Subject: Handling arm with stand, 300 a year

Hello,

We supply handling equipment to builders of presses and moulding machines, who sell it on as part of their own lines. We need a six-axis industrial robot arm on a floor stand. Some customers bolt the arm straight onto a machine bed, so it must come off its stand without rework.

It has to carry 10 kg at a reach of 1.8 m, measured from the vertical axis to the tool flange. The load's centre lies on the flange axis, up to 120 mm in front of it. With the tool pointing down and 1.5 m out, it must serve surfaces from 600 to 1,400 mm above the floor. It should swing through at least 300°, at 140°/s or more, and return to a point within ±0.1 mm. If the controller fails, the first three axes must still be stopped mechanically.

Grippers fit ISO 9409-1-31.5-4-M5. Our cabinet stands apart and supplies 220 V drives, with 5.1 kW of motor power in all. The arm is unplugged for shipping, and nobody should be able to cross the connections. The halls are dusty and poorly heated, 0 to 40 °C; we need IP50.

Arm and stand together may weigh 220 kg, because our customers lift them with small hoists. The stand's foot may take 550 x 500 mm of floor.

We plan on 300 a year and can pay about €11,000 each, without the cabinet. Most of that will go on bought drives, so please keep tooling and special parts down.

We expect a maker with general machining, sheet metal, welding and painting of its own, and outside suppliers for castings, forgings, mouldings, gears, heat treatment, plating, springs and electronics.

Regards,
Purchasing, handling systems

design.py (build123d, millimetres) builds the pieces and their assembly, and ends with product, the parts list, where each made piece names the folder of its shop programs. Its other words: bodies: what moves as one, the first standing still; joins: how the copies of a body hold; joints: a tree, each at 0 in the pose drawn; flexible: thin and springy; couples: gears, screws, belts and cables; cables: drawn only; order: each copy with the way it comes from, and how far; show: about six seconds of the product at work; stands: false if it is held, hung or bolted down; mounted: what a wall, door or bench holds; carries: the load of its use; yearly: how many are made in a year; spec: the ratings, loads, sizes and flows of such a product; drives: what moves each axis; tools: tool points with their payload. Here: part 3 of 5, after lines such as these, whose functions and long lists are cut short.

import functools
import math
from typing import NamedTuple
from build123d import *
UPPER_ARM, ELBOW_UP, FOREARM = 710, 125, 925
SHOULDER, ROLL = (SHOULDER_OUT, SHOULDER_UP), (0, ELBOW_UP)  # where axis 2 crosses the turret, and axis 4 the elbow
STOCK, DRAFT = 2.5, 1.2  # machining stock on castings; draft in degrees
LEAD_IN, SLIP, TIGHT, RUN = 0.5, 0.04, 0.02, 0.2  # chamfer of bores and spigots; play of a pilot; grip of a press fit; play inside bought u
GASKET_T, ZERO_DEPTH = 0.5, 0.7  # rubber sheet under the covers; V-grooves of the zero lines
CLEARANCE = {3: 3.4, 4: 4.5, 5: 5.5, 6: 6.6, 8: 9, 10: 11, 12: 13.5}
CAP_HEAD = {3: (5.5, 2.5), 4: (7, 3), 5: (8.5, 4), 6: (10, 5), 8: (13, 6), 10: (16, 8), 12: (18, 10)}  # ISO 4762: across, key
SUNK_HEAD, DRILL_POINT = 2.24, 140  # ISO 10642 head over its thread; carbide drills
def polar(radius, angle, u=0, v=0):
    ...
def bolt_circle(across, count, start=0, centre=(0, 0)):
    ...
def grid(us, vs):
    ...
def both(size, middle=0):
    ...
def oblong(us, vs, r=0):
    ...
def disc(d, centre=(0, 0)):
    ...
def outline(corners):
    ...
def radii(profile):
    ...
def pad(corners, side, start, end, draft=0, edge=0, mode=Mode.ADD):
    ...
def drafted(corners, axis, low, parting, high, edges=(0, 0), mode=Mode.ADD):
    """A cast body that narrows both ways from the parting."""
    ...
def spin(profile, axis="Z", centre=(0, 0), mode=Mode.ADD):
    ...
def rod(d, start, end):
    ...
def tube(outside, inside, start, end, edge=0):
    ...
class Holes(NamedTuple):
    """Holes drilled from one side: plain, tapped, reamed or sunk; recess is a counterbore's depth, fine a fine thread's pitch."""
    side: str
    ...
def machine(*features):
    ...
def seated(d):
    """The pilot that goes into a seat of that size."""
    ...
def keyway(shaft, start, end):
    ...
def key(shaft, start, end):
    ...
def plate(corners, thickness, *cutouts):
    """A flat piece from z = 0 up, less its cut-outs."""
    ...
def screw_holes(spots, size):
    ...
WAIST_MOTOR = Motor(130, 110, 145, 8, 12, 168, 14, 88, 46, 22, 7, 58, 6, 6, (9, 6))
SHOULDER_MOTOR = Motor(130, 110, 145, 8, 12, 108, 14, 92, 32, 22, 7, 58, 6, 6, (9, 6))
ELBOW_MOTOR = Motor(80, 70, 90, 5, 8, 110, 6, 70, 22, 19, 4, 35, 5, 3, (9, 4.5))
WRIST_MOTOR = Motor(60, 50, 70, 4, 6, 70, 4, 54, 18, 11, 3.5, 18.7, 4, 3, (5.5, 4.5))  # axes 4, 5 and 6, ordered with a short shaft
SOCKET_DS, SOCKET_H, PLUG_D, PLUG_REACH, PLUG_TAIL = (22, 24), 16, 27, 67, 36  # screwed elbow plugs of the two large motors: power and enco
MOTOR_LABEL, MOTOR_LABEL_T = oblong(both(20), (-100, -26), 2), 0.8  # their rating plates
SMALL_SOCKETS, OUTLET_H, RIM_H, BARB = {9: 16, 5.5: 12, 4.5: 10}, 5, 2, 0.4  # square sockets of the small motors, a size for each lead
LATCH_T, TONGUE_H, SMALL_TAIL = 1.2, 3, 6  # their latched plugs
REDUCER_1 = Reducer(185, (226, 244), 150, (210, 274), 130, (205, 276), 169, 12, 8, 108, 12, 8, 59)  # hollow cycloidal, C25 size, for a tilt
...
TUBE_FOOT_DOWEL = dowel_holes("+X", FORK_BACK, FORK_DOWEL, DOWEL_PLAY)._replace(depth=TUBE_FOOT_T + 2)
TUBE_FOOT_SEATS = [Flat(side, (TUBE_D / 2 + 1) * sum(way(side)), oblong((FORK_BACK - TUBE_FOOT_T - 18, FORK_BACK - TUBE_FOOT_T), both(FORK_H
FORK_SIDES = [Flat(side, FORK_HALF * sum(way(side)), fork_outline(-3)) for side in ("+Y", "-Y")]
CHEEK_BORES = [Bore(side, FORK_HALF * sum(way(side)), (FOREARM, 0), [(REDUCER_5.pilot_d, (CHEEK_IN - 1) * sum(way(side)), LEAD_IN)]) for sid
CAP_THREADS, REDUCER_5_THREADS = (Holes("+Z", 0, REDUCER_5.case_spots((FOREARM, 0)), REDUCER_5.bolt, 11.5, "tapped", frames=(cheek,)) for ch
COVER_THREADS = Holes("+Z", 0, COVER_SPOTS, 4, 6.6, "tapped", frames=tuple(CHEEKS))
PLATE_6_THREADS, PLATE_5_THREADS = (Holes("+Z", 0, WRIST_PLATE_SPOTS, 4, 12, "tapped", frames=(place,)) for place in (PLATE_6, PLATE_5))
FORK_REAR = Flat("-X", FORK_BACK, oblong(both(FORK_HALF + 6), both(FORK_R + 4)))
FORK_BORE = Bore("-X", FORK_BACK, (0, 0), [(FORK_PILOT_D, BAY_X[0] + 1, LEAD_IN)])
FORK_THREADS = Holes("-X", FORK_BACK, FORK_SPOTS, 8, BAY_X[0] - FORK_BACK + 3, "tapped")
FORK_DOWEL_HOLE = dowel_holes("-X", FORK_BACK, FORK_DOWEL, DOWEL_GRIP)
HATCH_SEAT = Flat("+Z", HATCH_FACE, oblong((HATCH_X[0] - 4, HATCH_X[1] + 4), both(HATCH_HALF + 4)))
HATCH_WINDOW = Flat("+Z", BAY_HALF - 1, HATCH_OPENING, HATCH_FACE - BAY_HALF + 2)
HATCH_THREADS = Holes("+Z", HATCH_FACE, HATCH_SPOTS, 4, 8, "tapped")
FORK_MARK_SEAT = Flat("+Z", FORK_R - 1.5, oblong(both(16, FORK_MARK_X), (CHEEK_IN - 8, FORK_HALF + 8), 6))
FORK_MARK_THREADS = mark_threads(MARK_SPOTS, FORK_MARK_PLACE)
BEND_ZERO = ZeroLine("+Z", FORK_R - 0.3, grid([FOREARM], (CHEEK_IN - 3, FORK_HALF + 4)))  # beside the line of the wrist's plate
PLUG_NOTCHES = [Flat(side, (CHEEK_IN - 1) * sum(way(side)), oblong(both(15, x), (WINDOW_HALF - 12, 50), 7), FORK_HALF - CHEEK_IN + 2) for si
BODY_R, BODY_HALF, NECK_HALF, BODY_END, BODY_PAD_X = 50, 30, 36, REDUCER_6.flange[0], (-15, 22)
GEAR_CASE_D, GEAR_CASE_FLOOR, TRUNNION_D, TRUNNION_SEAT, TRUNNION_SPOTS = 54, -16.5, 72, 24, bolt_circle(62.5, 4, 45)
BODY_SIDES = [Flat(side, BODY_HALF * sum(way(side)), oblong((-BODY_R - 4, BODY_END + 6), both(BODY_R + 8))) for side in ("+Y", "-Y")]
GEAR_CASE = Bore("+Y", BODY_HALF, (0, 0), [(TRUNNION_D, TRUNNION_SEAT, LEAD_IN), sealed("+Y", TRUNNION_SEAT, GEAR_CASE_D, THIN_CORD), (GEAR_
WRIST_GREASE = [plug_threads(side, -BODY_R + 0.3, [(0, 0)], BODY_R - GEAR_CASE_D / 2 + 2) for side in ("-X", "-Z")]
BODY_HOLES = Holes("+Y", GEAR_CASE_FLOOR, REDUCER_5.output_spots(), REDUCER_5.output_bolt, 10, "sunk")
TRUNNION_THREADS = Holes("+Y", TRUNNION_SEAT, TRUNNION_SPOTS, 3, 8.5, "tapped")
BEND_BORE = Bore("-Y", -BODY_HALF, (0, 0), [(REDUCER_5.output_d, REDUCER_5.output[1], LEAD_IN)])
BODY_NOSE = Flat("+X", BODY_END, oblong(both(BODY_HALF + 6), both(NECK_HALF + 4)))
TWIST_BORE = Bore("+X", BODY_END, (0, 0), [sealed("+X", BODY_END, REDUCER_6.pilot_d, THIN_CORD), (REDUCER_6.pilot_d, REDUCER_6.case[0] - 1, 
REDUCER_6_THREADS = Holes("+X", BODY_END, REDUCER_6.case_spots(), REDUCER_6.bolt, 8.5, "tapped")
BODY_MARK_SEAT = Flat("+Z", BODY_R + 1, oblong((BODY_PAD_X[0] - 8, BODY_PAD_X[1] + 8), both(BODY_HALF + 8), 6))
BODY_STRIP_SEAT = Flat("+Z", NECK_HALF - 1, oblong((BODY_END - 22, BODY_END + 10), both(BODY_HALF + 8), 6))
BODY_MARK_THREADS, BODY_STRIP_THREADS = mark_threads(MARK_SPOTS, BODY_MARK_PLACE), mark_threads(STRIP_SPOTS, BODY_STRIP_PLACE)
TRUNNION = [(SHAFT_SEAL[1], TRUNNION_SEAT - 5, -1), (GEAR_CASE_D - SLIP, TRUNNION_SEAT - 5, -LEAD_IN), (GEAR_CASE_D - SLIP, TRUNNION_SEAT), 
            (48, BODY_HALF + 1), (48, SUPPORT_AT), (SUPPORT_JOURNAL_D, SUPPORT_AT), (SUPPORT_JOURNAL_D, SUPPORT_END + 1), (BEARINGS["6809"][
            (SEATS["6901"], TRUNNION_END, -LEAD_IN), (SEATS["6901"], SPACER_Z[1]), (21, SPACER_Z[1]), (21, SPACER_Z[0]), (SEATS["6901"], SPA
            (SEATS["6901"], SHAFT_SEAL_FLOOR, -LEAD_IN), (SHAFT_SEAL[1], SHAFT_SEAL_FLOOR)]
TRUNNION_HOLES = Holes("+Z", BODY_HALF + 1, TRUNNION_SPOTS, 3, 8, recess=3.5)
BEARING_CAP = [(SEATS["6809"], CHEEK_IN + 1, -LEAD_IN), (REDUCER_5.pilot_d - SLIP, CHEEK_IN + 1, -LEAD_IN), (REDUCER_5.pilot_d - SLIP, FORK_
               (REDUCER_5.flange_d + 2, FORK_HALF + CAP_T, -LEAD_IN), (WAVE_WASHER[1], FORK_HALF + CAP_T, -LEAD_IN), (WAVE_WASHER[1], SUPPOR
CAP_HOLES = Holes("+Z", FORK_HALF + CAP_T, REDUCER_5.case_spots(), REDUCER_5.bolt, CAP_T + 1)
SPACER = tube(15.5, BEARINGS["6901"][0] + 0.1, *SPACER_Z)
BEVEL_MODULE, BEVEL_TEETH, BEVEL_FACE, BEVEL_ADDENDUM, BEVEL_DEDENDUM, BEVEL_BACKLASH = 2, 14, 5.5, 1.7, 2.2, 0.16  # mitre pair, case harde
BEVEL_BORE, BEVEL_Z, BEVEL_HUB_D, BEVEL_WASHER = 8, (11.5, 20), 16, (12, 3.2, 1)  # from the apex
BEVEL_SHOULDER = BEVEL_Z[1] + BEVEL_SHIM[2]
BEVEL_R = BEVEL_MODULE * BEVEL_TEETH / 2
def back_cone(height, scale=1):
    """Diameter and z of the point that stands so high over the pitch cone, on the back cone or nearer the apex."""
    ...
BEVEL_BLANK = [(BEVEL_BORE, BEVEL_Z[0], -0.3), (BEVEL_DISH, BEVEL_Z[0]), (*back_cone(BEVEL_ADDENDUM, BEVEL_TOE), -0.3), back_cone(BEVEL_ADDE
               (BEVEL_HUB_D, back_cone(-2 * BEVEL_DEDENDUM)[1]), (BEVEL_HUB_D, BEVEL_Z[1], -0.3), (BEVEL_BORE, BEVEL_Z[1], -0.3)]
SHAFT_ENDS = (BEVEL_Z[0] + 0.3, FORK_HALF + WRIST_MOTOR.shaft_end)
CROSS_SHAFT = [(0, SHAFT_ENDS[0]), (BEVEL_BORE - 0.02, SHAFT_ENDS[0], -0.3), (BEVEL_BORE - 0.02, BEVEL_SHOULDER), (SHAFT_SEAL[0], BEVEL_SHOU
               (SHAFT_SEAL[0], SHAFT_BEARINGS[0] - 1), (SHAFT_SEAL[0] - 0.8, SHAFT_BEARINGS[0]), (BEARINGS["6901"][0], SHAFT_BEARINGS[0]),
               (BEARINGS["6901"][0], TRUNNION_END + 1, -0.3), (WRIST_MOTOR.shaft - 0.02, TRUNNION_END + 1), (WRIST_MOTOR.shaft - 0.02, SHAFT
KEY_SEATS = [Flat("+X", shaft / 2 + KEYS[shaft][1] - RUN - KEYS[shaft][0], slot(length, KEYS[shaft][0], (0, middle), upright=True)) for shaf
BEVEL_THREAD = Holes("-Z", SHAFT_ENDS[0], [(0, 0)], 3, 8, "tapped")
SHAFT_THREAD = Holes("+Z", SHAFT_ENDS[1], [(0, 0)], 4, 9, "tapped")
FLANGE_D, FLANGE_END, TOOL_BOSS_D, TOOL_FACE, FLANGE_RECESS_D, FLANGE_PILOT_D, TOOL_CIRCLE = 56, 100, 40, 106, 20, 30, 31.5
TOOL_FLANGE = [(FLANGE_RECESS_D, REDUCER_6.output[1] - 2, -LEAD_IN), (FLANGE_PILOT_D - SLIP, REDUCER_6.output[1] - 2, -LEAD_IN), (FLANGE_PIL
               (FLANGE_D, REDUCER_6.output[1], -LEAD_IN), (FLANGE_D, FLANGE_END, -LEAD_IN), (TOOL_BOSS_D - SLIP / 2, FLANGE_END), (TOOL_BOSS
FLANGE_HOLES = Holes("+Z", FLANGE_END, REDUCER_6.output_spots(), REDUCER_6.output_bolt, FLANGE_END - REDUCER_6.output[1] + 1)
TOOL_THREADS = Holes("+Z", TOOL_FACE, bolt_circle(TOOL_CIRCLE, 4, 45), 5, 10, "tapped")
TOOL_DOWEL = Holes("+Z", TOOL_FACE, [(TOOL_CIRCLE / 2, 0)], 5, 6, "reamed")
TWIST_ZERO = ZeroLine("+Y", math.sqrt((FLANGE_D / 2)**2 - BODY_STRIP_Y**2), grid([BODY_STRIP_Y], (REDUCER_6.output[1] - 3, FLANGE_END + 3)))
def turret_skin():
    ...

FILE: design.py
@functools.cache
def turret_rooms():
    """The gear room of axis 1, and the reducer room of axis 2."""
    stock = 2 * STOCK
    with BuildPart() as waist:
        spin([(0, TURRET_SOLE - 40), (REDUCER_1.pilot_d - stock - 2, TURRET_SOLE - 40), (REDUCER_1.pilot_d - stock, TURRET_SOLE - STOCK), (REDUCER_1.pilot_d - stock - 2, GEAR_ROOM_TOP - STOCK, 3),
              (GUIDE_SEAT_D - stock, GEAR_ROOM_TOP - STOCK), (GUIDE_SEAT_D - stock, GUIDE_BOSS[1] + 20), (0, GUIDE_BOSS[1] + 20)])
        spin([(0, PINION_ROOM_FLOOR), (PINION_ROOM_D, PINION_ROOM_FLOOR, 3), (PINION_ROOM_D, MOTOR_1_FACE + 20), (0, MOTOR_1_FACE + 20)], centre=MOTOR_1_AT)
    with BuildPart() as shoulder:
        spin([(0, HOUSING_FACE - 30), (REDUCER_2.flange_d, HOUSING_FACE - 30), (REDUCER_2.flange_d, REDUCER_2.flange[1] - STOCK, 3), (REDUCER_2.pilot_d - stock, REDUCER_2.flange[1] - STOCK),
              (REDUCER_2.pilot_d - stock, REDUCER_2.case[1], 3), (116, REDUCER_2.case[1]), (114, MOTOR_2_FACE - MOTOR_2_LAND - 3, 3), (SHOULDER_MOTOR.pilot - stock, MOTOR_2_FACE - MOTOR_2_LAND), (SHOULDER_MOTOR.pilot - stock, MOTOR_2_FACE + 30), (0, MOTOR_2_FACE + 30)], "Y", SHOULDER)
    return waist.part, shoulder.part


def make_turret():
    with BuildPart() as turret:
        add(turret_skin())
        add(turret_rooms(), mode=Mode.SUBTRACT)
        machine(TURRET_UNDER, WAIST_BORE, GUIDE_RECESS, GUIDE_SCREW_SEAT, GUIDE_THREAD, REDUCER_1_THREADS, DOG_ROOM, DOG_SEAT, DOG_HOLE, MOTOR_1_SEAT, MOTOR_1_BORE, MOTOR_1_THREADS, WAIST_GREASE)
        machine(HOUSING_RIM, SHOULDER_BORE, REDUCER_2_THREADS, MOTOR_2_SEAT, MOTOR_2_BORE, MOTOR_2_THREADS, SHOULDER_OUTLET, EYE_SEAT, EYE_THREAD)
        machine(TURRET_MARK_SEAT, TURRET_MARK_THREADS, *EAR_ENDS, EAR_THREADS, STOP_THREADS, BRACKET_SEAT, BRACKET_THREADS, TURRET_EARTH, WAIST_ZERO, SHOULDER_ZERO)
    return turret.part


def arm_section(z, half, outer, inner, corner, wall=0):
    """Across the arm: widest at the parting, with rounded corners."""
    lean, half, outer, inner = math.tan(math.radians(DRAFT + 0.5)), half - wall, outer + wall, inner - wall
    right = [(half - (ARM_PARTING - outer) * lean, outer, max(corner - wall, 3)), (half, ARM_PARTING), (half - (inner - ARM_PARTING) * lean, inner, 11 - wall)]
    return Pos(0, 0, z) * outline(right + [(-x, *rest) for x, *rest in right[::-1]])

@functools.cache
def arm_skin():
    with BuildPart() as skin:
        for rows in (HUB_ROWS, BEAM_ROWS, HEAD_ROWS):
            loft([arm_section(*row) for row in rows])
        for centre, d, face in (((0, 0), HUB_D, HUB_FACE), (HEAD, HEAD_D, HEAD_FACE)):
            spin([(0, ARM_PARTING - 9), (d - 44, ARM_PARTING - 9, 10), (d - 3, ARM_PARTING - 3, 3), (d, ARM_PARTING), (d - 1.5, face + STOCK), (0, face + STOCK)], "Y", centre)
        land = UPPER_ARM - LAND_R
        pad([(LAND_X[0], UPPER_ARM - 40), (LAND_X[0], land + 12, 4), (-10, land - 3, 120), (LAND_X[1], land + 10, 4), (LAND_X[1], UPPER_ARM - 40)], "+Y", ARM_PARTING, HEAD_FACE + STOCK, DRAFT)
        loft([Plane.XZ.offset(-y) * outline(post_outline(grow)) for y, grow in ((ARM_PARTING + 10, ARM_POST_FLARE[0]), (ARM_POST_FLARE[1], 0.5), (ARM_POST_END + STOCK, -0.3))], ruled=True)
        for z, face in CLAMPS:
            pad(oblong(both(CLAMP_HALF + 2, CLAMP_X), both(CLAMP_W / 2 + 2, z), 5), "-Y", face + 9, face - STOCK, 5)
        spin([(0, TIE_BOSS_END), (TIE_BOSS_D - 1, TIE_BOSS_END, 4), (TIE_BOSS_D + 1, TIE_BOSS_END + 19), (0, TIE_BOSS_END + 19)], "Y", TIE_BOSS_AT)
        spin([(0, EARTH_BOSS_FACE - STOCK), (EARTH_BOSS_D, EARTH_BOSS_FACE - STOCK, 1), (EARTH_BOSS_D + 3, EARTH_BOSS_FACE + 12), (0, EARTH_BOSS_FACE + 12)], "Y", EARTH_BOSS_AT)
        for z, face in CORE_HOLES:
            spin([(0, face - STOCK), (CORE_HOLE_D + 16, face - STOCK, 2), (CORE_HOLE_D + 22, face + 5), (0, face + 5)], "Y", (0, z))
        for centre, d in (((0, 0), HUB_POCKET_D), (HEAD, HEAD_POCKET_D)):
            spin([(0, -160), (d + 4, -160), (d, HUB_FLOOR - STOCK, 2), (0, HUB_FLOOR - STOCK)], "Y", centre, Mode.SUBTRACT)
    return skin.part


@functools.cache
def arm_room():
    with BuildPart() as room:
        loft([arm_section(*row, ARM_WALL) for row in BEAM_ROWS])
        pad(oblong(both(100), (-170, -60)), "+Z", *ARM_ROOM_Z, mode=Mode.INTERSECT)
        for z, face in CORE_HOLES:
            spin([(0, face), (CORE_HOLE_D + 20, face), (CORE_HOLE_D + 10, face + CORE_BOSS_T, 2), (0, face + CORE_BOSS_T)], "Y", (0, z), Mode.SUBTRACT)
            spin([(0, face - 30), (CORE_HOLE_D - 2 * STOCK - 2, face - 30), (CORE_HOLE_D - 2 * STOCK, face + 20), (0, face + 20)], "Y", (0, z))
    return room.part


def make_upper_arm():
    with BuildPart() as arm:
        add(arm_skin())
        add(arm_room(), mode=Mode.SUBTRACT)
        machine(HUB_RIM, HUB_BORE, HUB_HOLES, HUB_SLOT, HEAD_RIM, HEAD_BORE, HEAD_HOLES, HEAD_SLOT, HOOK_THREADS, LAND_DOWELS, ARM_POST_FACE, POST_PLATE_THREADS, ARM_TIP)
        machine(HEAD_ZERO, *SPARE_SEATS, *SPARE_THREADS)
        machine(HUB_SEAT, HEAD_SEAT, HUB_GREASE, HEAD_GREASE, *CORE_BORES, *CLAMP_SEATS, CLAMP_THREADS, ARM_EARTH_SEAT, ARM_EARTH)
    return arm.part


def elbow_side(inset=0):
    """The housing seen from the side: the barrel's round and slant run on to the chin, and the face leans back to the brow."""
    round_1, round_2, chin, _ = egg(BARREL_R + 0.5 - inset, CHIN_X - inset, 0)
    return [(20, round_1[1], 8), round_1, round_2, chin, (CHIN_X - inset, 118, 80), (BROW_X - inset, 200, 80), (BROW_X - inset, ELBOW_TOP + 30, 10), (20, ELBOW_TOP + 30, 10)]


@functools.cache
def barrel_cove():
    """The round that carries the barrel's top and front into the housing's side."""
    with BuildPart() as cove:
        rows = [(ELBOW_Y[1] - 1 + COVE * (1 - math.cos(a)), COVE * (1 - math.sin(a)) - 1) for a in (0.05, 0.4, 0.8, 1.2, 1.55)]
        loft([Plane.XZ.offset(-y) * outline([(-10, -40), (BARREL_FRONT + out, -40), (BARREL_FRONT + out, BARREL_R + out, 24 + out), (-10, BARREL_R + out)]) for y, out in rows])
        pad(egg(BARREL_R - 6, CHIN_X, 0)[:3] + [(CHIN_X, 150), (-BARREL_R, 150)], "+Y", ELBOW_Y[1] - 5, ELBOW_Y[1] + 2 * COVE, mode=Mode.INTERSECT)
    return cove.part


@functools.cache
def elbow_skin():
    with BuildPart() as skin:
        drafted(elbow_side(), "Y", ELBOW_Y[0], 0, ELBOW_Y[1], (6, 6))
        pad(crowned((ELBOW_Y[0] - 0.5, ELBOW_Y[1] + 0.5), -120, BROW_TOP, 21), "+X", -120, NOSE_FACE, mode=Mode.INTERSECT)
        spin([(0, 60), (90, 60, 10), (90, 130), (NOSE_D - 12, 144, 8), (NOSE_D, 176), (NOSE_D, NOSE_FACE + STOCK, 4), (0, NOSE_FACE + STOCK)], "X", ROLL)
        pad(crowned(ELBOW_Y, 40, ELBOW_TOP, 14), "+X", ELBOW_BACK - STOCK, ELBOW_STEP, edge=3)
        add(barrel_cove())
        pad(egg(BARREL_R - 0.4, BARREL_FRONT, 24), "+Y", ELBOW_Y[1] - 10, BARREL_Y[1] + STOCK, 1)
        spin([(0, BARREL_Y[0] - STOCK), (2 * BARREL_R - 2.4, BARREL_Y[0] - STOCK), (2 * BARREL_R - 0.6, ELBOW_Y[0] + 8), (0, ELBOW_Y[0] + 8)], "Y")
        for lug in (ELBOW_LUG, BACK_LUG):
            pad(lug, "-Y", ELBOW_Y[0] + 8, BARREL_Y[0] + 2, DRAFT, 2)
        dome = both(DOME_D / 2 + 1, MOTOR_4_Y)
        pad([(dome[0], ELBOW_UP + 40), (dome[1], ELBOW_UP + 40), *((y, MOTOR_4_AT[1] + DOME_D / 2, DOME_D / 2) for y in dome[::-1])], "+X", BROW_X - 4, BROW_X + DOME_H, DOME_DRAFT, 4)
        pad(disc(DOME_BOSS[0], MOTOR_4_AT), "+X", BROW_X + DOME_H - 1, BROW_X + DOME_H + DOME_BOSS[1], edge=2)
        pad(oblong(CROWN_X, CROWN_Y, 6), "+Z", ELBOW_TOP - 4, ELBOW_TOP + CROWN_H, 3, 2)
        for spot in CORNER_BOSSES:
            pad(disc(CORNER_BOSS_D, spot), "+Z", ELBOW_TOP - 22, ELBOW_TOP - 1.5, edge=1)
        pad(oblong(POCKET_X, POCKET_Z, 24), "-Y", ELBOW_Y[0] + 4, POCKET_FACE - STOCK, 3, 6)
    return skin.part


@functools.cache
def elbow_room():
    stock, ys, ledge = 2 * STOCK, (ELBOW_Y[0] + ELBOW_WALL, ELBOW_Y[1] - ELBOW_WALL), LEDGE_X - STOCK
    with BuildPart() as room:
        pad(elbow_side(ELBOW_WALL), "+Y", *ys)
        pad(oblong((ys[0] - 1, ys[1] + 1), (-120, BROW_TOP - ELBOW_WALL), 13), "+X", -120, NOSE_FACE, mode=Mode.INTERSECT)
        pad(oblong(ys, (BACK_COVER_FOOT + 10, ELBOW_TOP - ELBOW_WALL - 1), 10), "+X", ELBOW_BACK - 30, ledge)
        pad(oblong((CROWN_X[0] + ELBOW_WALL, CROWN_X[1] - ELBOW_WALL), (CROWN_Y[0] + ELBOW_WALL, CROWN_Y[1] - ELBOW_WALL), 6), "+Z", ELBOW_TOP - 20, ELBOW_TOP + CROWN_H - ELBOW_WALL - 2, 3, 4)
        pad(egg(BARREL_R - ELBOW_WALL, BARREL_FRONT - ELBOW_WALL, 16), "+Y", ys[1] - 10, BARREL_Y[1] + 30)
        pad(oblong((POCKET_X[0] + 8, POCKET_X[1] - 8), (POCKET_Z[0] + 10, POCKET_Z[1] - 8), 16), "-Y", ys[0] + 2, POCKET_FACE + ELBOW_WALL, edge=4)
        for spot in ELBOW_LID_SPOTS:
            spin([(0, BARREL_Y[1] - 24), (7, BARREL_Y[1] - 24), (15, BARREL_Y[1] - 18), (15, BARREL_Y[1] + STOCK), (0, BARREL_Y[1] + STOCK)], "Y", spot, Mode.SUBTRACT)
        spin(rod(2 * BARREL_R - 6, ys[0] - 40, MOTOR_3_FACE + STOCK), "Y", mode=Mode.SUBTRACT)
        spin(rod(NOSE_D - 10, 142, NOSE_FACE), "X", ROLL, Mode.SUBTRACT)
        pad(oblong((ys[0] - 5, ys[1] + 5), (233, ELBOW_TOP)), "+X", ledge, ledge + 19, mode=Mode.SUBTRACT)
        pad(oblong((45, ys[1] + 8), (146, 170), 4), "+X", ledge, ledge + 19, mode=Mode.SUBTRACT)
        pad([(-34, ELBOW_UP + 6), (0, ELBOW_UP + 6), (0, ELBOW_UP + 72)], "+X", LEDGE_X + 3, LEDGE_X + 20)
        spin([(0, 68), (74, 68, 6), (74, REDUCER_4.case[0] + 1), (REDUCER_4.pilot_d - stock, REDUCER_4.case[0] + 1), (REDUCER_4.pilot_d - stock, REDUCER_4.flange[0] + STOCK),
              (ROLL_RING_BORE - stock, REDUCER_4.flange[0] + STOCK, 3), (ROLL_RING_BORE - stock, NOSE_FACE + 30), (0, NOSE_FACE + 30)], "X", ROLL)
        spin([(0, BARREL_Y[0] - 30), (REDUCER_3.flange_d - stock, BARREL_Y[0] - 30), (REDUCER_3.flange_d - stock + 2, REDUCER_3.flange[1] - STOCK, 3), (REDUCER_3.pilot_d - stock, REDUCER_3.flange[1] - STOCK),
              (REDUCER_3.pilot_d - stock, REDUCER_3.case[1] + 2), (2 * BARREL_R - 22, REDUCER_3.case[1] + 6, 4), (2 * BARREL_R - 22, MOTOR_3_FACE - MOTOR_3_WALL, 6), (ELBOW_MOTOR.pilot - stock, MOTOR_3_FACE - MOTOR_3_WALL), (ELBOW_MOTOR.pilot - stock, MOTOR_3_FACE + 10), (0, MOTOR_3_FACE + 10)], "Y")
    return room.part


def make_elbow():
    with BuildPart() as elbow:
        add(elbow_skin())
        add(elbow_room(), mode=Mode.SUBTRACT)
        machine(BARREL_RIM, ELBOW_BORE, REDUCER_3_THREADS, GLAND_SEAT, GLAND_BORE, GLAND_THREADS, PORT, BARREL_ZERO)
        machine(BARREL_END, MOTOR_3_SEAT, MOTOR_3_BORE, MOTOR_3_THREADS, ELBOW_LID_THREADS, ELBOW_OUTLET)
        machine(NOSE_RIM, ROLL_BORE, REDUCER_4_THREADS, ROLL_RING_THREADS, ELBOW_REAR, LEDGE, BACK_COVER_THREADS, LEDGE_THREADS)
    return elbow.part


@functools.cache
def tube_skin():
    root, shoulder, foot = ROLL_HUB_END - STOCK, ROLL_HUB_END + TUBE_FLANGE_T, FORK_BACK - TUBE_FOOT_T
    with BuildPart() as skin:
        spin([(0, root - 1), (TUBE_FLANGE_D, root - 1), (TUBE_FLANGE_D, shoulder - 0.5, 2), (TUBE_FLARE_D - 2, shoulder, 2), (TUBE_D + 2, shoulder + 20, 60), (TUBE_D, shoulder + 110), (TUBE_D, foot + 2), (0, foot + 2)], "X")
        drafted(oblong((root - 0.5, FORK_BACK), both(TUBE_FLANGE_D)), "Y", -TUBE_FLANGE_D, 0, TUBE_FLANGE_D, mode=Mode.INTERSECT)
        drafted(oblong((foot - 2, FORK_BACK + 4 + STOCK), both(FORK_R - 1), 2), "Y", -FORK_HALF, 0, FORK_HALF)
    return skin.part


@functools.cache
def tube_room():
    mouth, bore, shoulder = TUBE_PILOT_D - 2 * STOCK, TUBE_D - 2 * TUBE_WALL, ROLL_HUB_END + TUBE_FLANGE_T
    with BuildPart() as room:
        spin([(0, ROLL_HUB_END - 40), (mouth, ROLL_HUB_END - 40), (mouth, shoulder), (bore, shoulder + 6, 8), (bore, FORK_BACK - 20, 20), (FORK_PILOT_D - 12, FORK_BACK - 6), (FORK_PILOT_D - 12, FORK_BACK + 40), (0, FORK_BACK + 40)], "X")
    return room.part


def make_forearm_tube():
    with BuildPart() as forearm:
        add(tube_skin())
        add(tube_room(), mode=Mode.SUBTRACT)
        machine(TUBE_ROOT, TUBE_BORE, TUBE_ROOT_HOLES, TUBE_ROOT_DOWEL, TUBE_END, TUBE_PILOT, TUBE_FOOT_HOLES, TUBE_FOOT_DOWEL, *TUBE_FOOT_SEATS)
    return forearm.part


@functools.cache
def fork_skin():
    with BuildPart() as skin:
        drafted([(x - STOCK * (x == FORK_BACK), z, r) for x, z, r in fork_outline(-0.5, 3)], "Y", -FORK_HALF - STOCK, 0, FORK_HALF + STOCK)
        drafted(oblong((HATCH_X[0] - 2, HATCH_X[1] + 2), (FORK_R - 8, HATCH_FACE + STOCK), 2), "Y", -HATCH_HALF - 1, 0, HATCH_HALF + 1, (1.5, 1.5))
    return skin.part


@functools.cache
def fork_rooms():
    """The motor bay with its windows, and the gap between the cheeks."""
    with BuildPart() as bay:
        pad(oblong(BAY_X, both(BAY_HALF), 6), "+Y", *both(CHEEK_IN))
        drafted(oblong(WINDOW_X, both(WINDOW_HALF + 1), 8), "Y", -FORK_HALF - 25, 0, FORK_HALF + 25)
    with BuildPart() as gap:
        pad(oblong((SLOT_BACK, FOREARM + FORK_R + 30), both(CHEEK_IN), 10), "+Z", *both(FORK_R + 25))
        drafted(oblong((SLOT_BACK + 0.5, FOREARM + FORK_R + 25), both(FORK_R + 20), 4), "Y", -CHEEK_IN - 1, 0, CHEEK_IN + 1, mode=Mode.INTERSECT)
        drafted(disc(REDUCER_5.pilot_d - 2 * STOCK + 1, (FOREARM, 0)), "Y", -FORK_HALF - 25, 0, FORK_HALF + 25)
        for side in (1, -1):
            drafted(cheek_relief(side), "Y", -CHEEK_IN - RELIEF_DEPTH, 0, CHEEK_IN + RELIEF_DEPTH)
    return bay.part, gap.part


def make_fork():
    with BuildPart() as fork:
        add(fork_skin())
        add(fork_rooms(), mode=Mode.SUBTRACT)
        machine(*FORK_SIDES, *CHEEK_BORES, CAP_THREADS, REDUCER_5_THREADS, COVER_THREADS, PLATE_5_THREADS, PLATE_6_THREADS, *PLUG_NOTCHES)
        machine(FORK_REAR, FORK_BORE, FORK_THREADS, FORK_DOWEL_HOLE, HATCH_SEAT, HATCH_WINDOW, HATCH_THREADS, FORK_MARK_SEAT, FORK_MARK_THREADS, BEND_ZERO)
    return fork.part


@functools.cache
def cover_room():
    with BuildPart() as room:
        rows = (-STOCK - 20, COVER_EDGE + 0.5), (-STOCK, COVER_EDGE - 0.5), (COVER_H - 12, COVER_EDGE + 0.5), (COVER_H - COVER_WALL, COVER_EDGE + 6)
        loft([Pos(0, 0, z) * outline(fork_outline(inset, 8)) for z, inset in rows], ruled=True)
        for spot in COVER_SPOTS:
            spin([(0, -STOCK), (COVER_BOSS_D - 0.5, -STOCK), (COVER_BOSS_D + 0.5, COVER_H), (0, COVER_H)], centre=spot, mode=Mode.SUBTRACT)
        for angle in SCALLOP_ANGLES:
            pad(scallop(angle, COVER_WALL + 0.2), "-Z", COVER_H, -STOCK, DRAFT, mode=Mode.SUBTRACT)
    return room.part


@functools.cache
def cover_skin():
    with BuildPart() as skin:
        pad(fork_outline(0.3), "+Z", -STOCK, COVER_RIM, DRAFT, 1)
        loft([Pos(0, 0, z) * outline(fork_outline(inset, 12)) for z, inset in ((COVER_RIM - 1, 2), (COVER_H - 11, 5), (COVER_H, 14))], ruled=True)
        fillet(skin.edges().group_by(Axis.Z)[-1], 5)
    return skin.part


def make_side_cover():
    with BuildPart() as cover:
        add(cover_skin())
        add(cover_room(), mode=Mode.SUBTRACT)
        machine(COVER_FACE, *SCALLOPS, COVER_HOLES)
    return cover.part


@functools.cache
def body_skin():
    end, r = BODY_END + STOCK, BODY_R
    with BuildSketch() as side:
        Circle(r)
        with Locations((end / 2, 0)):
            Rectangle(end, 2 * NECK_HALF)
        fillet(side.vertices().filter_by_position(Axis.X, 10, r), 10)
    with BuildPart() as skin:
        extrude(Plane.XZ * side.sketch, BODY_HALF + STOCK, both=True, taper=DRAFT)
        drafted(oblong(BODY_PAD_X, (r - 12, r + STOCK + 0.5), 2), "Y", -BODY_HALF + 3, 0, BODY_HALF - 2, (1.5, 1.5))
    return skin.part


@functools.cache
def body_room():
    with BuildPart() as room:
        spin([(0, GEAR_CASE_FLOOR + STOCK), (GEAR_CASE_D - 2 * STOCK - 2, GEAR_CASE_FLOOR + STOCK, 3), (GEAR_CASE_D - 2 * STOCK, BODY_HALF + STOCK), (GEAR_CASE_D - 2 * STOCK - 2, BODY_HALF + 30), (0, BODY_HALF + 30)], "Y")
    return room.part


def make_wrist_body():
    with BuildPart() as body:
        add(body_skin())
        add(body_room(), mode=Mode.SUBTRACT)
        machine(*BODY_SIDES, GEAR_CASE, BODY_HOLES, TRUNNION_THREADS, BEND_BORE, BODY_NOSE, TWIST_BORE, REDUCER_6_THREADS)
        machine(BODY_MARK_SEAT, BODY_STRIP_SEAT, BODY_MARK_THREADS, BODY_STRIP_THREADS, *WRIST_GREASE)
    return body.part


# ---------------------------------------------------------------- Turned pieces
def spur_flanks(teeth, steps=4):
    """The two involute flanks of the gap beside the tooth on +x, each as points from the root to past the tip."""
    pitch, alpha = MODULE * teeth / 2, math.radians(PRESSURE_ANGLE)
    base, root, tip = pitch * math.cos(alpha), pitch - 1.25 * MODULE, pitch + MODULE + 0.2

    def half(r):
        roll = math.acos(min(base / r, 1))
        return math.degrees((math.pi * MODULE / 2 - BACKLASH) / (2 * pitch) + math.tan(alpha) - alpha - math.tan(roll) + roll)

    levels = [root + (tip - root) * k / steps for k in range(steps + 1)]
    return [[polar(r, 180 / teeth + side * (180 / teeth - half(r))) for r in levels] for side in (-1, 1)]


def spur_teeth(teeth, start, end):
    """Keeps only the involute teeth of a blank; one tooth points along +x."""
    with BuildSketch() as gap:
        with BuildLine():
            flanks = [Spline(points) for points in spur_flanks(teeth)]
            Line(flanks[0] @ 0, flanks[1] @ 0)
            Line(flanks[0] @ 1, flanks[1] @ 1)
        make_face()
    with BuildSketch(Plane.XY.offset(start - 1)) as gaps:
        with PolarLocations(0, teeth):
            add(gap.sketch)
    extrude(gaps.sketch, end - start + 2, dir=(0, 0, 1), mode=Mode.SUBTRACT)


def belt_grooves(teeth, start, end):
    root, foot, *tip = groove_side(teeth)
    with BuildSketch() as groove:
        with BuildLine():
            Line(foot, tip[0])
            ThreePointArc(*tip)
            Line(tip[-1], (pulley_d(teeth) / 2 + 1, 0))
            mirror(about=Plane.XZ)
            ThreePointArc(foot, root, (foot[0], -foot[1]))
        make_face()
    with BuildSketch(Plane.XY.offset(start)) as grooves:
        with PolarLocations(0, teeth):
            add(groove.sketch)
    extrude(grooves.sketch, end - start, dir=(0, 0, 1), mode=Mode.SUBTRACT)


def bevel_flank(steps=8):
    """Half a tooth gap of the mitre gears, as points on the plane z = 1, from its root to past the tip."""
    alpha, pitch = math.radians(PRESSURE_ANGLE), BEVEL_R * math.sqrt(2)
    points = []
    for k in range(steps + 1):
        height = -BEVEL_DEDENDUM + (BEVEL_DEDENDUM + BEVEL_ADDENDUM + 0.4) * k / steps
        roll = math.acos(min(pitch * math.cos(alpha) / (pitch + height), 1))
        half = (math.pi * BEVEL_MODULE / 2 + BEVEL_BACKLASH) / (2 * pitch) - math.tan(alpha) + alpha + math.tan(roll) - roll
        d, z = back_cone(height)
        points.append(polar(d / 2 / z, math.degrees(half * math.sqrt(2))))
    return [(x, min(y for _, y in points[k:])) for k, (x, _) in enumerate(points)]


def turned_piece(profile, *features):
    with BuildPart() as piece:
        revolve(Plane.XZ * outline(radii(profile)), Axis.Z)
        machine(*features)
    return piece.part


def make_cable_tube():
    return turned_piece(CABLE_TUBE, CABLE_TUBE_HOLES)

def make_waist_sleeve():
    return turned_piece(WAIST_SLEEVE, GUIDE_HOLE)


def make_stop_dog():
    return turned_piece(DOG, DOG_THREAD)


def make_dog_buffer():
    return turned_piece(DOG_BUFFER)


def make_centre_gear():
    with BuildPart() as gear:
        spin(GEAR_BLANK)
        machine(GEAR_HOLES)
        spur_teeth(GEAR_TEETH, *GEAR_Z)
    return gear.part


def make_pinion():
    with BuildPart() as pinion:
        spin(PINION_BLANK)
        keyway(WAIST_MOTOR.shaft, WAIST_MOTOR.shoulder, PINION_FACE[1])
        spur_teeth(PINION_TEETH, *PINION_FACE)
    return pinion.part


def make_pinion_washer():
    return turned_piece(PINION_WASHER)


def make_roll_ring():
    return turned_piece(ROLL_RING, ROLL_RING_HOLES)


def make_roll_cap():
    return turned_piece(ROLL_CAP, ROLL_CAP_HOLES, ROLL_CAP_ZERO)


def make_roll_spacer():
    return turned_piece(ROLL_SPACER, ROLL_SPACER_HOLES)


def make_roll_hub():
    return turned_piece(ROLL_HUB, ROLL_HUB_HOLES, TUBE_THREADS, ROLL_HUB_DOWEL, ROLL_HUB_ZERO)


def make_cable_sleeve():
    return turned_piece(SLEEVE)


def make_roll_pulley():
    with BuildPart() as pulley:
        spin(roll_pulley_blank())
        belt_grooves(ROLL_TEETH, *ROLL_PULLEY_FACE)
        machine(ROLL_PULLEY_HOLES)
    return pulley.part


def keyed_pulley(teeth, start):
    with BuildPart() as pulley:
        spin(pulley_blank(teeth, start))
        belt_grooves(teeth, *PULLEY_FACE)
        keyway(WRIST_MOTOR.shaft, start, PULLEY_FACE[1])
    return pulley.part


def make_small_pulley():
    return keyed_pulley(SMALL_TEETH, WRIST_MOTOR.shoulder)


def make_bend_pulley():
    return keyed_pulley(BEND_TEETH, BEND_PULLEY_START)


def make_pulley_washer():
    return turned_piece(PULLEY_WASHER, PULLEY_WASHER_HOLE)


def make_trunnion():
    return turned_piece(TRUNNION, TRUNNION_HOLES)


def make_bearing_cap():
    return turned_piece(BEARING_CAP, CAP_HOLES)


def make_bearing_spacer():
    return turned_piece(SPACER)


def make_cross_shaft():
    return turned_piece(CROSS_SHAFT, BEVEL_THREAD, SHAFT_THREAD, *KEY_SEATS)


def make_bevel_gear():
    flank = bevel_flank()
    with BuildSketch() as section:
        with BuildLine():
            Polyline(*flank, *[(x, -y) for x, y in flank[::-1]], close=True)
        make_face()
    with BuildPart() as gap:
        loft([Pos(0, 0, z) * section.sketch.face().transform_geometry(Matrix([[z, 0, 0, 0], [0, z, 0, 0], [0, 0, 1, 0]])) for z in (7, 18)], ruled=True)
    with BuildPart() as gear:
        spin(BEVEL_BLANK)
        keyway(BEVEL_BORE, BEVEL_Z[0] - 1, BEVEL_Z[1])
        with PolarLocations(0, BEVEL_TEETH, 180 / BEVEL_TEETH):
            add(gap.part, mode=Mode.SUBTRACT)
    return gear.part


def make_tool_flange():
    return turned_piece(TOOL_FLANGE, FLANGE_HOLES, TOOL_THREADS, TOOL_DOWEL, TWIST_ZERO)


# ---------------------------------------------------------------- Milled pieces
def make_base_lid():
    with BuildPart() as lid:
        plate(LID_OUTLINE, LID_T)
        chamfer(lid.edges().group_by(Axis.Z)[-1], LID_BEVEL)
        machine(LID_HOLES, LID_SPARES, BOARD_THREADS)
    return lid.part


def make_back_cover():
    with BuildPart() as cover:
        plate(BACK_COVER_OUTLINE, BACK_COVER_T)
        chamfer(cover.edges().group_by(Axis.Z)[0], BACK_COVER_BEVEL)
        machine(BACK_COVER_HOLES, BACK_COVER_RECESS)
    return cover.part


def make_stop_hook():
    with BuildPart() as hook:
        plate(HOOK_OUTLINE, HOOK_T)
        machine(HOOK_HOLES, HOOK_DOWELS, HOOK_PAD_THREADS)
    return hook.part


def make_stop_pad():
    with BuildPart() as buffer:
        plate(PAD_OUTLINE, PAD_T)
        machine(PAD_HOLES)
    return buffer.part


def make_conduit_clamp():
    with BuildPart() as clamp:
        pad(CLAMP_OUTLINE, "+Y", *both(CLAMP_W / 2))
        machine(CLAMP_HOLES)
    return clamp.part


# ---------------------------------------------------------------- Pieces cut from plate, sheet and tube
def flat_piece(corners, thickness, cutouts=(), *features):
    with BuildPart() as piece:
        plate(corners, thickness, *cutouts)
        machine(*features)
    return piece.part


def make_riser_top():
    return flat_piece(RISER_TOP_OUTLINE, RISER_PLATE_T, (), RISER_FACE, RISER_THREADS, RISER_EYE_THREADS, RISER_DOWELS)


def make_riser_foot():
    return flat_piece(RISER_FOOT_OUTLINE, RISER_FOOT_T, RISER_FOOT_CUTOUTS, RISER_VENTS)


def make_riser_leg():
    with BuildPart() as leg:
        plate(oblong(both(LEG_W / 2), both(LEG_W / 2), LEG_R), LEG_L, oblong(both(LEG_W / 2 - LEG_WALL), both(LEG_W / 2 - LEG_WALL), LEG_R - LEG_WALL))
    return leg.part


def make_riser_side():
    return flat_piece(SIDE_WALL_OUTLINE, WALL_T)


def make_riser_end():
    return flat_piece(END_WALL_OUTLINE, WALL_T)


PANEL_CUTOUTS = [*(disc(d + 0.6, spot) for spot, d, *_ in INLETS), *screw_holes(PANEL_SPOTS, 5), *screw_holes(grid([BAR_Y + y for y in BAR_SCREWS], [PANEL_Z - BAR_Z - BAR_T / 2]), 4)]
HATCH_CUTOUTS = screw_holes(HATCH_SPOTS, 4)
GASKETS = {  # outline, screw holes and their size, opening
    "hatch": (HATCH_OUTLINE, HATCH_SPOTS, 4, HATCH_OPENING),
    "cover": (fork_outline(0.5), COVER_SPOTS, 4, fork_outline(COVER_EDGE, 8)),
    "base lid": (LID_OUTLINE, LID_SPOTS, 4, LID_OPENING),
    "panel": (PANEL_OUTLINE, PANEL_SPOTS, 5, PANEL_OPENING),
    "elbow lid": (ELBOW_LID_OUTLINE, ELBOW_LID_SPOTS, 4, egg(BARREL_R - 15, BARREL_FRONT - 15, 12)),
    "back": (BACK_COVER_OUTLINE, BACK_COVER_SPOTS, 4, BACK_COVER_RECESS.corners),
}


def gasket_cuts(kind):
    corners, spots, size, opening = GASKETS[kind]
    return corners, GASKET_T, [*screw_holes(spots, size), opening]


def make_socket_panel():
    return flat_piece(PANEL_OUTLINE, PANEL_T, PANEL_CUTOUTS, INLET_THREADS, EARTH_THREAD)


def make_elbow_lid():
    return flat_piece(ELBOW_LID_OUTLINE, ELBOW_LID_T, (), ELBOW_LID_HOLES)


def make_roll_motor_plate():
    return flat_piece(ROLL_PLATE_OUTLINE, MOTOR_PLATE_T, ROLL_PLATE_CUTOUTS, ROLL_PLATE_THREADS)


def make_wrist_motor_plate():
    return flat_piece(WRIST_PLATE_OUTLINE, MOTOR_PLATE_T, WRIST_PLATE_CUTOUTS, WRIST_PLATE_THREADS)


def make_conduit_bracket():
    return flat_piece(BRACKET_OUTLINE, BRACKET_T, BRACKET_CUTOUTS, BRACKET_GLAND_THREADS)


def make_harness_bar():
    return flat_piece(BAR_OUTLINE, BAR_T, (), BAR_THREADS)


def make_rating_plate():
    return flat_piece(RATING_OUTLINE, RATING_T)


def make_hatch():
    return flat_piece(HATCH_OUTLINE, HATCH_T, HATCH_CUTOUTS)


def make_hatch_gasket():
    return flat_piece(*gasket_cuts("hatch"))


def make_cover_gasket():
    return flat_piece(*gasket_cuts("cover"))


def make_base_lid_gasket():
    return flat_piece(*gasket_cuts("base lid"))


def make_panel_gasket():
    return flat_piece(*gasket_cuts("panel"))


def make_elbow_lid_gasket():
    return flat_piece(*gasket_cuts("elbow lid"))


def make_back_gasket():
    return flat_piece(*gasket_cuts("back"))


def make_hub_ring():
    return flat_piece(*washer_ring(REDUCER_2))


def make_head_ring():
    return flat_piece(*washer_ring(REDUCER_3))


ZERO_PLATES = {  # outline, screw holes, and the two ends of the engraved line
    "plate": (MARK_OUTLINE, MARK_SPOTS, ((0, -4), (0, 4))),
    "strip": (STRIP_OUTLINE, STRIP_SPOTS, ((8, 0), (20, 0))),
    "post": (POST_PLATE_OUTLINE, POST_PLATE_SPOTS, ((0, 4), (0, 17))),
}


def zero_plate(kind):
    corners, spots, (a, b) = ZERO_PLATES[kind]
    with BuildPart() as mark:
        plate(corners, MARK_T, *screw_holes(spots, 3))
        pad(oblong((a[0] - TICK[0] / 2, b[0] + TICK[0] / 2), (a[1] - TICK[0] / 2, b[1] + TICK[0] / 2)), "-Z", MARK_T, MARK_T - TICK[1], mode=Mode.SUBTRACT)
    return mark.part


def make_zero_plate():
    return zero_plate("plate")


def make_zero_strip():
    return zero_plate("strip")


def make_post_plate():
    return zero_plate("post")


BOARD_OUTLINE, BOARD_HOLE_D = oblong(both(BOARD_HALF[0]), both(BOARD_HALF[1]), 6), 3.2
CELL_X, CELL_END, CELL_PEG_D = -7, 26, 2.6  # Keystone 2460 holder for an AA cell
CELL_PEGS = [(CELL_X + side * 6, side * (CELL_END - 2.75)) for side in (-1, 1)]


def make_battery_board():
    return flat_piece(BOARD_OUTLINE, BOARD_T, [*(disc(BOARD_HOLE_D, spot) for spot in BOARD_SPOTS), *(disc(CELL_PEG_D, spot) for spot in CELL_PEGS)])


# ---------------------------------------------------------------- Bought: motors, each as frame, rotor, brake and encoder
def motor_levels(motor):
    """Where the magnets start, the brake starts, the brake disc lies, the end plate ends and the code disc lies."""
    brake, tail = -motor.body + motor.frame / 4, -motor.body - motor.end_plate
    return -motor.flange - 4, brake, brake - motor.frame / 8, tail, tail - motor.cap / 2


def motor_outlet(motor, lead):
    x, z = motor.leads[lead]
    if motor.frame == WAIST_MOTOR.frame:
        pad(oblong(both(14), both(14, z), 3), "+X", x - 3, x + 4)
        spin(rod(SOCKET_DS[lead], x + 4, x + SOCKET_H), "X", (0, z))
    else:
        half, top = SMALL_SOCKETS[motor.wires[lead]] / 2, x + OUTLET_H
        side = [(x - 2, half - BARB), (top - RIM_H, half - BARB), (top - RIM_H + BARB, half), (top, half)]
        for axis, middle in (("+Z", 0), ("+Y", z)):
            ends = both(half - BARB, z - middle)
            pad([(u, middle + v) for u, v in side] + [(u, middle - v) for u, v in side[::-1]], axis, *ends)
        pad(oblong(both(half - 2), both(half - 2, z), 1), "-X", top, top - TONGUE_H - RUN, mode=Mode.SUBTRACT)


def motor_frame(motor):
    half, (magnets, brake, *_) = motor.frame / 2, motor_levels(motor)
    with BuildPart() as frame:
        pad(oblong(both(half), both(half), motor.frame / 10), "-Z", 0, -motor.flange)
        pad([(*polar(half / math.cos(math.pi / 8), 22.5 + 45 * k), 4) for k in range(8)], "-Z", -motor.flange, -motor.body, edge=1.5)
        spin([(0, 0), (seated(motor.pilot), 0), (seated(motor.pilot), motor.pilot_h, -0.3), (0, motor.pilot_h)])
        motor_outlet(motor, 0)
        if motor.frame == WAIST_MOTOR.frame:
            pad(MOTOR_LABEL, "-X", 1 - half, -half - MOTOR_LABEL_T)
        spin([(0, motor.pilot_h), (motor.shaft + 5 + RUN / 2, motor.pilot_h), (motor.shaft + 5 + RUN / 2, magnets + RUN / 2), (half + 1, magnets + RUN / 2), (half + 1, brake),
              (0.8 * motor.frame, brake), (0.8 * motor.frame, -motor.body), (0, -motor.body)], mode=Mode.SUBTRACT)
        machine(Holes("-Z", -motor.flange, motor.bolts(), motor.screw, motor.flange + 1))
    return frame.part


def motor_rotor(motor):
    magnets, brake, lining, tail, code = motor_levels(motor)
    shaft, collar, drum = motor.shaft, motor.shaft + 5, motor.frame / 2
    with BuildPart() as rotor:
        spin([(0, motor.shaft_end), (shaft - 0.02, motor.shaft_end, -LEAD_IN), (shaft - 0.02, motor.shoulder), (collar, motor.shoulder), (collar, magnets), (drum, magnets), (drum, brake + RUN / 2), (shaft, brake + RUN / 2),
              (shaft, lining + 2), (0.6 * motor.frame, lining + 2), (0.6 * motor.frame, lining - 2), (shaft, lining - 2), (shaft, code + 1), (motor.cap_d / 2, code + 1), (motor.cap_d / 2, code), (0, code)])
        key(shaft, motor.shoulder + 4, motor.shaft_end - 2)
        machine(motor.end_thread)
    return rotor.part


def motor_brake(motor):
    _, brake, lining, tail, _ = motor_levels(motor)
    bore, room = motor.shaft + RUN / 2, 0.6 * motor.frame + 2
    with BuildPart() as unit:
        spin([(bore, brake), (0.8 * motor.frame, brake), (0.8 * motor.frame, -motor.body), (motor.frame - 3, -motor.body), (motor.frame - 3, tail, 2), (bore, tail),
              (bore, lining - 2 - RUN), (room, lining - 2 - RUN), (room, lining + 2 + RUN), (bore, lining + 2 + RUN)])
        if motor.frame == WAIST_MOTOR.frame:
            for spot in bolt_circle(motor.frame - 18, 4, 45):
                spin([(0, tail), (8, tail), (8, tail - 3, 1.5), (0, tail - 3)], centre=spot)
    return unit.part


def motor_encoder(motor):
    tail = motor_levels(motor)[3]
    end = tail - motor.cap
    with BuildPart() as cap:
        spin([(0, end), (motor.cap_d - 2, end, 4), (motor.cap_d, tail), (motor.cap_d - 10, tail), (motor.cap_d - 10, end + 3), (0, end + 3)])
        motor_outlet(motor, 1)
        if motor.frame == WAIST_MOTOR.frame:
            for spot in bolt_circle(motor.cap_d - 17, 4, 45):
                spin([(0, end), (6, end), (6, end - 2, 1.5), (0, end - 2)], centre=spot)
    return cap.part


def elbow_plug(socket):
    """Screws onto its socket along z, and turns its cable toward +x."""
    bend, neck = PLUG_REACH - SOCKET_H, PLUG_D - 4
    with BuildPart() as plug:
        spin([(socket, -10), (PLUG_D + 2, -10, -1), (PLUG_D + 2, 10, -1), (PLUG_D - 2, 10), (PLUG_D - 2, 16), (PLUG_D, 16), (PLUG_D, bend + PLUG_D / 2, PLUG_D / 2 - 1), (0, bend + PLUG_D / 2), (0, 0), (socket, 0)])
        spin([(0, 0), (neck, 0), (neck, 18), (neck + 2, 18, -1), (neck + 2, 26, -1), (neck - 5, 26), (neck - 8, PLUG_TAIL), (0, PLUG_TAIL)], "X", (0, bend))
    return plug.part


def small_tail(wire):
    """Where the lead leaves a latched plug."""
    return SMALL_SOCKETS[wire] / 2 + SMALL_TAIL, 0, wire / 2 + 1.5


def latched_plug(wire):
    """Snaps down onto its socket at z = 0, and turns its lead toward +x; pins and key are left out"""
    half, top, (tail, _, level) = SMALL_SOCKETS[wire] / 2, wire + 3, small_tail(wire)
    latch, tip = half + RUN / 2, half - BARB + RUN / 4
    right = [(half - 1, 0), (half - 1, top - LATCH_T), (latch, top - LATCH_T), (latch, latch - tip - RIM_H), (tip, -RIM_H), (tip, -RIM_H - 0.5), (latch + 0.3, -RIM_H - 2), (latch + LATCH_T, -RIM_H - 2), (latch + LATCH_T, top, 1)]
    with BuildPart() as plug:
        pad(right + [(-y, *rest) for y, *rest in right[::-1]], "+X", *both(half - BARB))
        pad(oblong(both(half - 2 - RUN / 4), both(half - 2 - RUN / 4), 1), "-Z", 0, -TONGUE_H)
        spin([(0, 0), (wire + 1.6, 0), (wire + 1.6, tail, -LEAD_IN), (0, tail)], "X", (0, level))
    return plug.part

# ---------------------------------------------------------------- Bought: reducers, each as case, output and input; their teeth are left out
def reducer_ridge(unit):
    """The output bearing, drawn as a ridge of the output in a groove of the case: diameter, from, to."""
    low, high = max(unit.case[0], unit.output[0]), min(unit.case[1], unit.output[1])
    return unit.output_d + (unit.pilot_d - unit.output_d) / 2, low + (high - low) * 0.3, low + (high - low) * 0.7


def reducer_case(unit, holes, inside=None):
    (start, end), (low, high), (ridge, near, far) = unit.case, unit.flange, reducer_ridge(unit)
    bore, pilot = unit.output_d + RUN / 2, seated(unit.pilot_d)
    outside = [*([(pilot, start, -LEAD_IN), (pilot, low)] if start < low else []), (unit.flange_d, low, -0.3), (unit.flange_d, high, -0.3), *([(pilot, high), (pilot, end, -LEAD_IN)] if end > high else [])]
    with BuildPart() as case:
        spin(outside + (inside or [(bore, end), (bore, far + RUN / 2), (ridge + RUN, far + RUN / 2), (ridge + RUN, near - RUN / 2), (bore, near - RUN / 2), (bore, start)]))
        machine(Holes("-Z", low, holes, unit.bolt, unit.grip + 1))
    return case.part


def ridged(unit):
    """The outside of an output, between its two ends."""
    ridge, near, far = reducer_ridge(unit)
    d = seated(unit.output_d)
    return [(d, unit.output[0], -LEAD_IN), (d, near), (ridge, near), (ridge, far), (d, far)]


OUTPUT_THREADS = {  # side, face, depth
    number: Holes(side, unit.output[side == "+Z"], unit.output_spots(), unit.output_bolt, depth, "tapped")
    for number, unit, side, depth in ((1, REDUCER_1, "-Z", 15), (2, REDUCER_2, "-Z", 20), (3, REDUCER_3, "-Z", 17), (4, REDUCER_4, "+Z", 10.5), (5, REDUCER_5, "+Z", 8), (6, REDUCER_6, "+Z", 7.5))}
CARRIER_DOWELS = {number: dowel_holes("-Z", unit.output[0], unit.dowel_spot(), 0) for number, unit in ((2, REDUCER_2), (3, REDUCER_3))}
GEAR_THREADS = Holes("+Z", GEAR_Z[0], GEAR_SPOTS, 5, GEAR_Z[0] - REDUCER_1.output[1] - 1, "tapped")
WAVE_4_THREADS = Holes("-Z", WAVE_4_END, ROLL_PULLEY_SPOTS, 3, 6.5, "tapped")
WAVE_5_THREAD = Holes("-Z", -SHAFT_ENDS[1], [(0, 0)], 4, 10, "tapped")
INPUT_2, INPUT_3 = (36, -47), (30, -40)  # the input gears of the two solid reducers: diameter, and their end


def make_reducer_1_output():
    end, bore = REDUCER_1.output[1], 66 + RUN / 2
    return turned_piece([*ridged(REDUCER_1), (seated(REDUCER_1.output_d), end), (bore, end), (bore, 246), (74, 246), (74, 236), (bore, 236), (bore, 226), (REDUCER_1_BORE, 226), (REDUCER_1_BORE, REDUCER_1.output[0])], OUTPUT_THREADS[1])


def make_reducer_1_input():
    flange, top = REDUCER_1.output[1] + 1, GEAR_WEB + 1
    return turned_piece([(REDUCER_1_BORE, 226 + RUN), (66, 226 + RUN), (66, 236 + RUN / 2), (74 - RUN, 236 + RUN / 2), (74 - RUN, 246 - RUN / 2), (66, 246 - RUN / 2), (66, flange), (82, flange), (82, GEAR_Z[0]),
                         (GEAR_BORE_D - SLIP, GEAR_Z[0]), (GEAR_BORE_D - SLIP, top, -LEAD_IN), (REDUCER_1_BORE, top)], GEAR_THREADS)


def cycloidal_output(unit, number, gear):
    (face, end), (d, tip) = unit.output, gear
    bore, back = d + RUN / 2, unit.output_d - 20
    return turned_piece([*ridged(unit), (seated(unit.output_d), unit.case[1]), (back, unit.case[1]), (back, end), (bore, end), (bore, tip + 18), (d + 8, tip + 18), (d + 8, tip + 6), (bore, tip + 6),
                         (bore, tip - 1), (20, tip - 1), (20, face)], OUTPUT_THREADS[number], CARRIER_DOWELS[number])


def cycloidal_input(motor, face, gear):
    d, tip = gear
    mouth, floor, bore = face - motor.shoulder, face - motor.shaft_end - 0.5, CLEARANCE[motor.end_screw]
    with BuildPart() as shaft:
        spin([(bore, tip), (d, tip), (d, tip + 6 + RUN / 2), (d + 8 - RUN, tip + 6 + RUN / 2), (d + 8 - RUN, tip + 18 - RUN / 2), (d, tip + 18 - RUN / 2), (d, mouth), (motor.shaft, mouth, -LEAD_IN), (motor.shaft, floor), (bore, floor)])
        keyway(motor.shaft, floor, mouth)
    return shaft.part


def make_reducer_4_output():
    end, bore = REDUCER_4.output[1], WAVE_4_D + RUN / 2
    return turned_piece([*ridged(REDUCER_4), (REDUCER_4.output_d - SLIP, end, -LEAD_IN), (OUTPUT_4_RECESS, end, -LEAD_IN), (OUTPUT_4_RECESS, end - 3), (bore, end - 3), (bore, 182), (50, 182), (50, 170), (bore, 170), (bore, REDUCER_4.output[0])], OUTPUT_THREADS[4])


def make_reducer_4_input():
    d, end = WAVE_4_D - SLIP, REDUCER_4.output[1] - 4
    return turned_piece([(HOLLOW_D, WAVE_4_END), (d, WAVE_4_END, -LEAD_IN), (d, 170 + RUN / 2), (50 - RUN, 170 + RUN / 2), (50 - RUN, 182 - RUN / 2), (d, 182 - RUN / 2), (d, end), (HOLLOW_D, end)], WAVE_4_THREADS)


def closed_case(unit, shaft_d, spots):
    """The case of a strain-wave unit, with the cover that holds its input's bearing."""
    ridge, near, far = reducer_ridge(unit)
    bore, cover = unit.output_d + RUN / 2, unit.output[0] - RUN
    return reducer_case(unit, spots, [(bore, unit.case[1]), (bore, far + RUN / 2), (ridge + RUN, far + RUN / 2), (ridge + RUN, near - RUN / 2), (bore, near - RUN / 2), (bore, cover), (shaft_d + RUN / 2, cover), (shaft_d + RUN / 2, unit.case[0])])


def make_reducer_5_output():
    start, end = REDUCER_5.output
    return turned_piece([*ridged(REDUCER_5), (REDUCER_5.output_d - SLIP, end, -LEAD_IN), (0, end), (0, start + 9), (52, start + 9), (52, start)], OUTPUT_THREADS[5])


def make_reducer_5_input():
    start, shoulder, shaft = REDUCER_5.output[0], REDUCER_5.flange[0] - 1, WRIST_MOTOR.shaft
    with BuildPart() as wave:
        spin([(0, -SHAFT_ENDS[1]), (shaft - 0.02, -SHAFT_ENDS[1], -LEAD_IN), (shaft - 0.02, shoulder), (16, shoulder), (16, start - RUN / 2), (52 - RUN / 2, start - RUN / 2), (52 - RUN / 2, start + 9 - RUN), (0, start + 9 - RUN)])
        key(shaft, -SHAFT_ENDS[1] + 2, shoulder - 1)
        machine(WAVE_5_THREAD)
    return wave.part


def make_reducer_6_case():
    (low, high), pilot, bore = REDUCER_6.flange, REDUCER_6.pilot_d - SLIP, 14 + RUN / 2
    return turned_piece([(bore, REDUCER_6.case[0]), (pilot, REDUCER_6.case[0], -LEAD_IN), (pilot, low), (REDUCER_6.flange_d, low, -0.3), (REDUCER_6.flange_d, high, -0.3), (44 + RUN / 2, high), (44 + RUN / 2, high - 3),
                         (50, high - 3), (50, low + 3), (44 + RUN / 2, low + 3), (44 + RUN / 2, REDUCER_6.output[0] - RUN), (bore, REDUCER_6.output[0] - RUN)], Holes("-Z", low, REDUCER_6.case_spots(), REDUCER_6.bolt, REDUCER_6.grip + 1))


def make_reducer_6_output():
    (start, end), (low, high) = REDUCER_6.output, REDUCER_6.flange
    return turned_piece([(36, start), (44, start), (44, low + 3 + RUN / 2), (50 - RUN, low + 3 + RUN / 2), (50 - RUN, high - 3 - RUN / 2), (44, high - 3 - RUN / 2), (44, high + 0.3), (REDUCER_6.output_d, high + 0.3),
                         (REDUCER_6.output_d, end, -0.3), (FLANGE_PILOT_D, end, -LEAD_IN), (FLANGE_PILOT_D, end - 3), (0, end - 3), (0, start + 8), (36, start + 8)], OUTPUT_THREADS[6])


def make_reducer_6_input():
    start = REDUCER_6.output[0]
    with BuildPart() as wave:
        spin([(0, SHAFT_ENDS[0]), (BEVEL_BORE - 0.02, SHAFT_ENDS[0], -0.3), (BEVEL_BORE - 0.02, BEVEL_SHOULDER), (14, BEVEL_SHOULDER), (14, start - RUN / 2), (36 - RUN / 2, start - RUN / 2), (36 - RUN / 2, start + 8 - RUN), (0, start + 8 - RUN)])
        machine(BEVEL_THREAD, KEY_SEATS[0])
    return wave.part


# ---------------------------------------------------------------- Bought: standard parts
@functools.cache
def screw(standard, size, length):
    across, wrench = CAP_HEAD[size]
    tip = [(size, -length, -min(0.12 * size, 0.6)), (0, -length)]
    with BuildPart() as bolt:
        if standard == "ISO4762":
            top = size
            spin([(0, top), (across, top, -size / 10), (across, 0), (size, 0), *tip])
        elif standard == "ISO7380":
            top, wrench = 0.55 * size, wrench * 0.8
            spin([(0, top), (0.8 * size, top), (1.9 * size, 0.35 * size, 0.15 * size), (1.9 * size, 0), (size, 0), *tip])
        elif standard == "ISO10642":
            top, wrench = 0, wrench * 0.8
            spin([(0, 0), (SUNK_HEAD * size, 0), (size, (1 - SUNK_HEAD) * size / 2), *tip])
        else:
            top, wrench = 0, size / 2
            spin([(0, 0), (size, 0), *tip])
        with BuildSketch(Plane.XY.offset(top)):
            RegularPolygon(wrench / 2, 6, major_radius=False)
        extrude(amount=-(0.55 if standard == "ISO4762" else 0.4) * size, mode=Mode.SUBTRACT)
    return bolt.part


@functools.cache
def ring(outside, inside, length, edge=0):
    return turned_piece(tube(outside, inside, 0, length, edge))
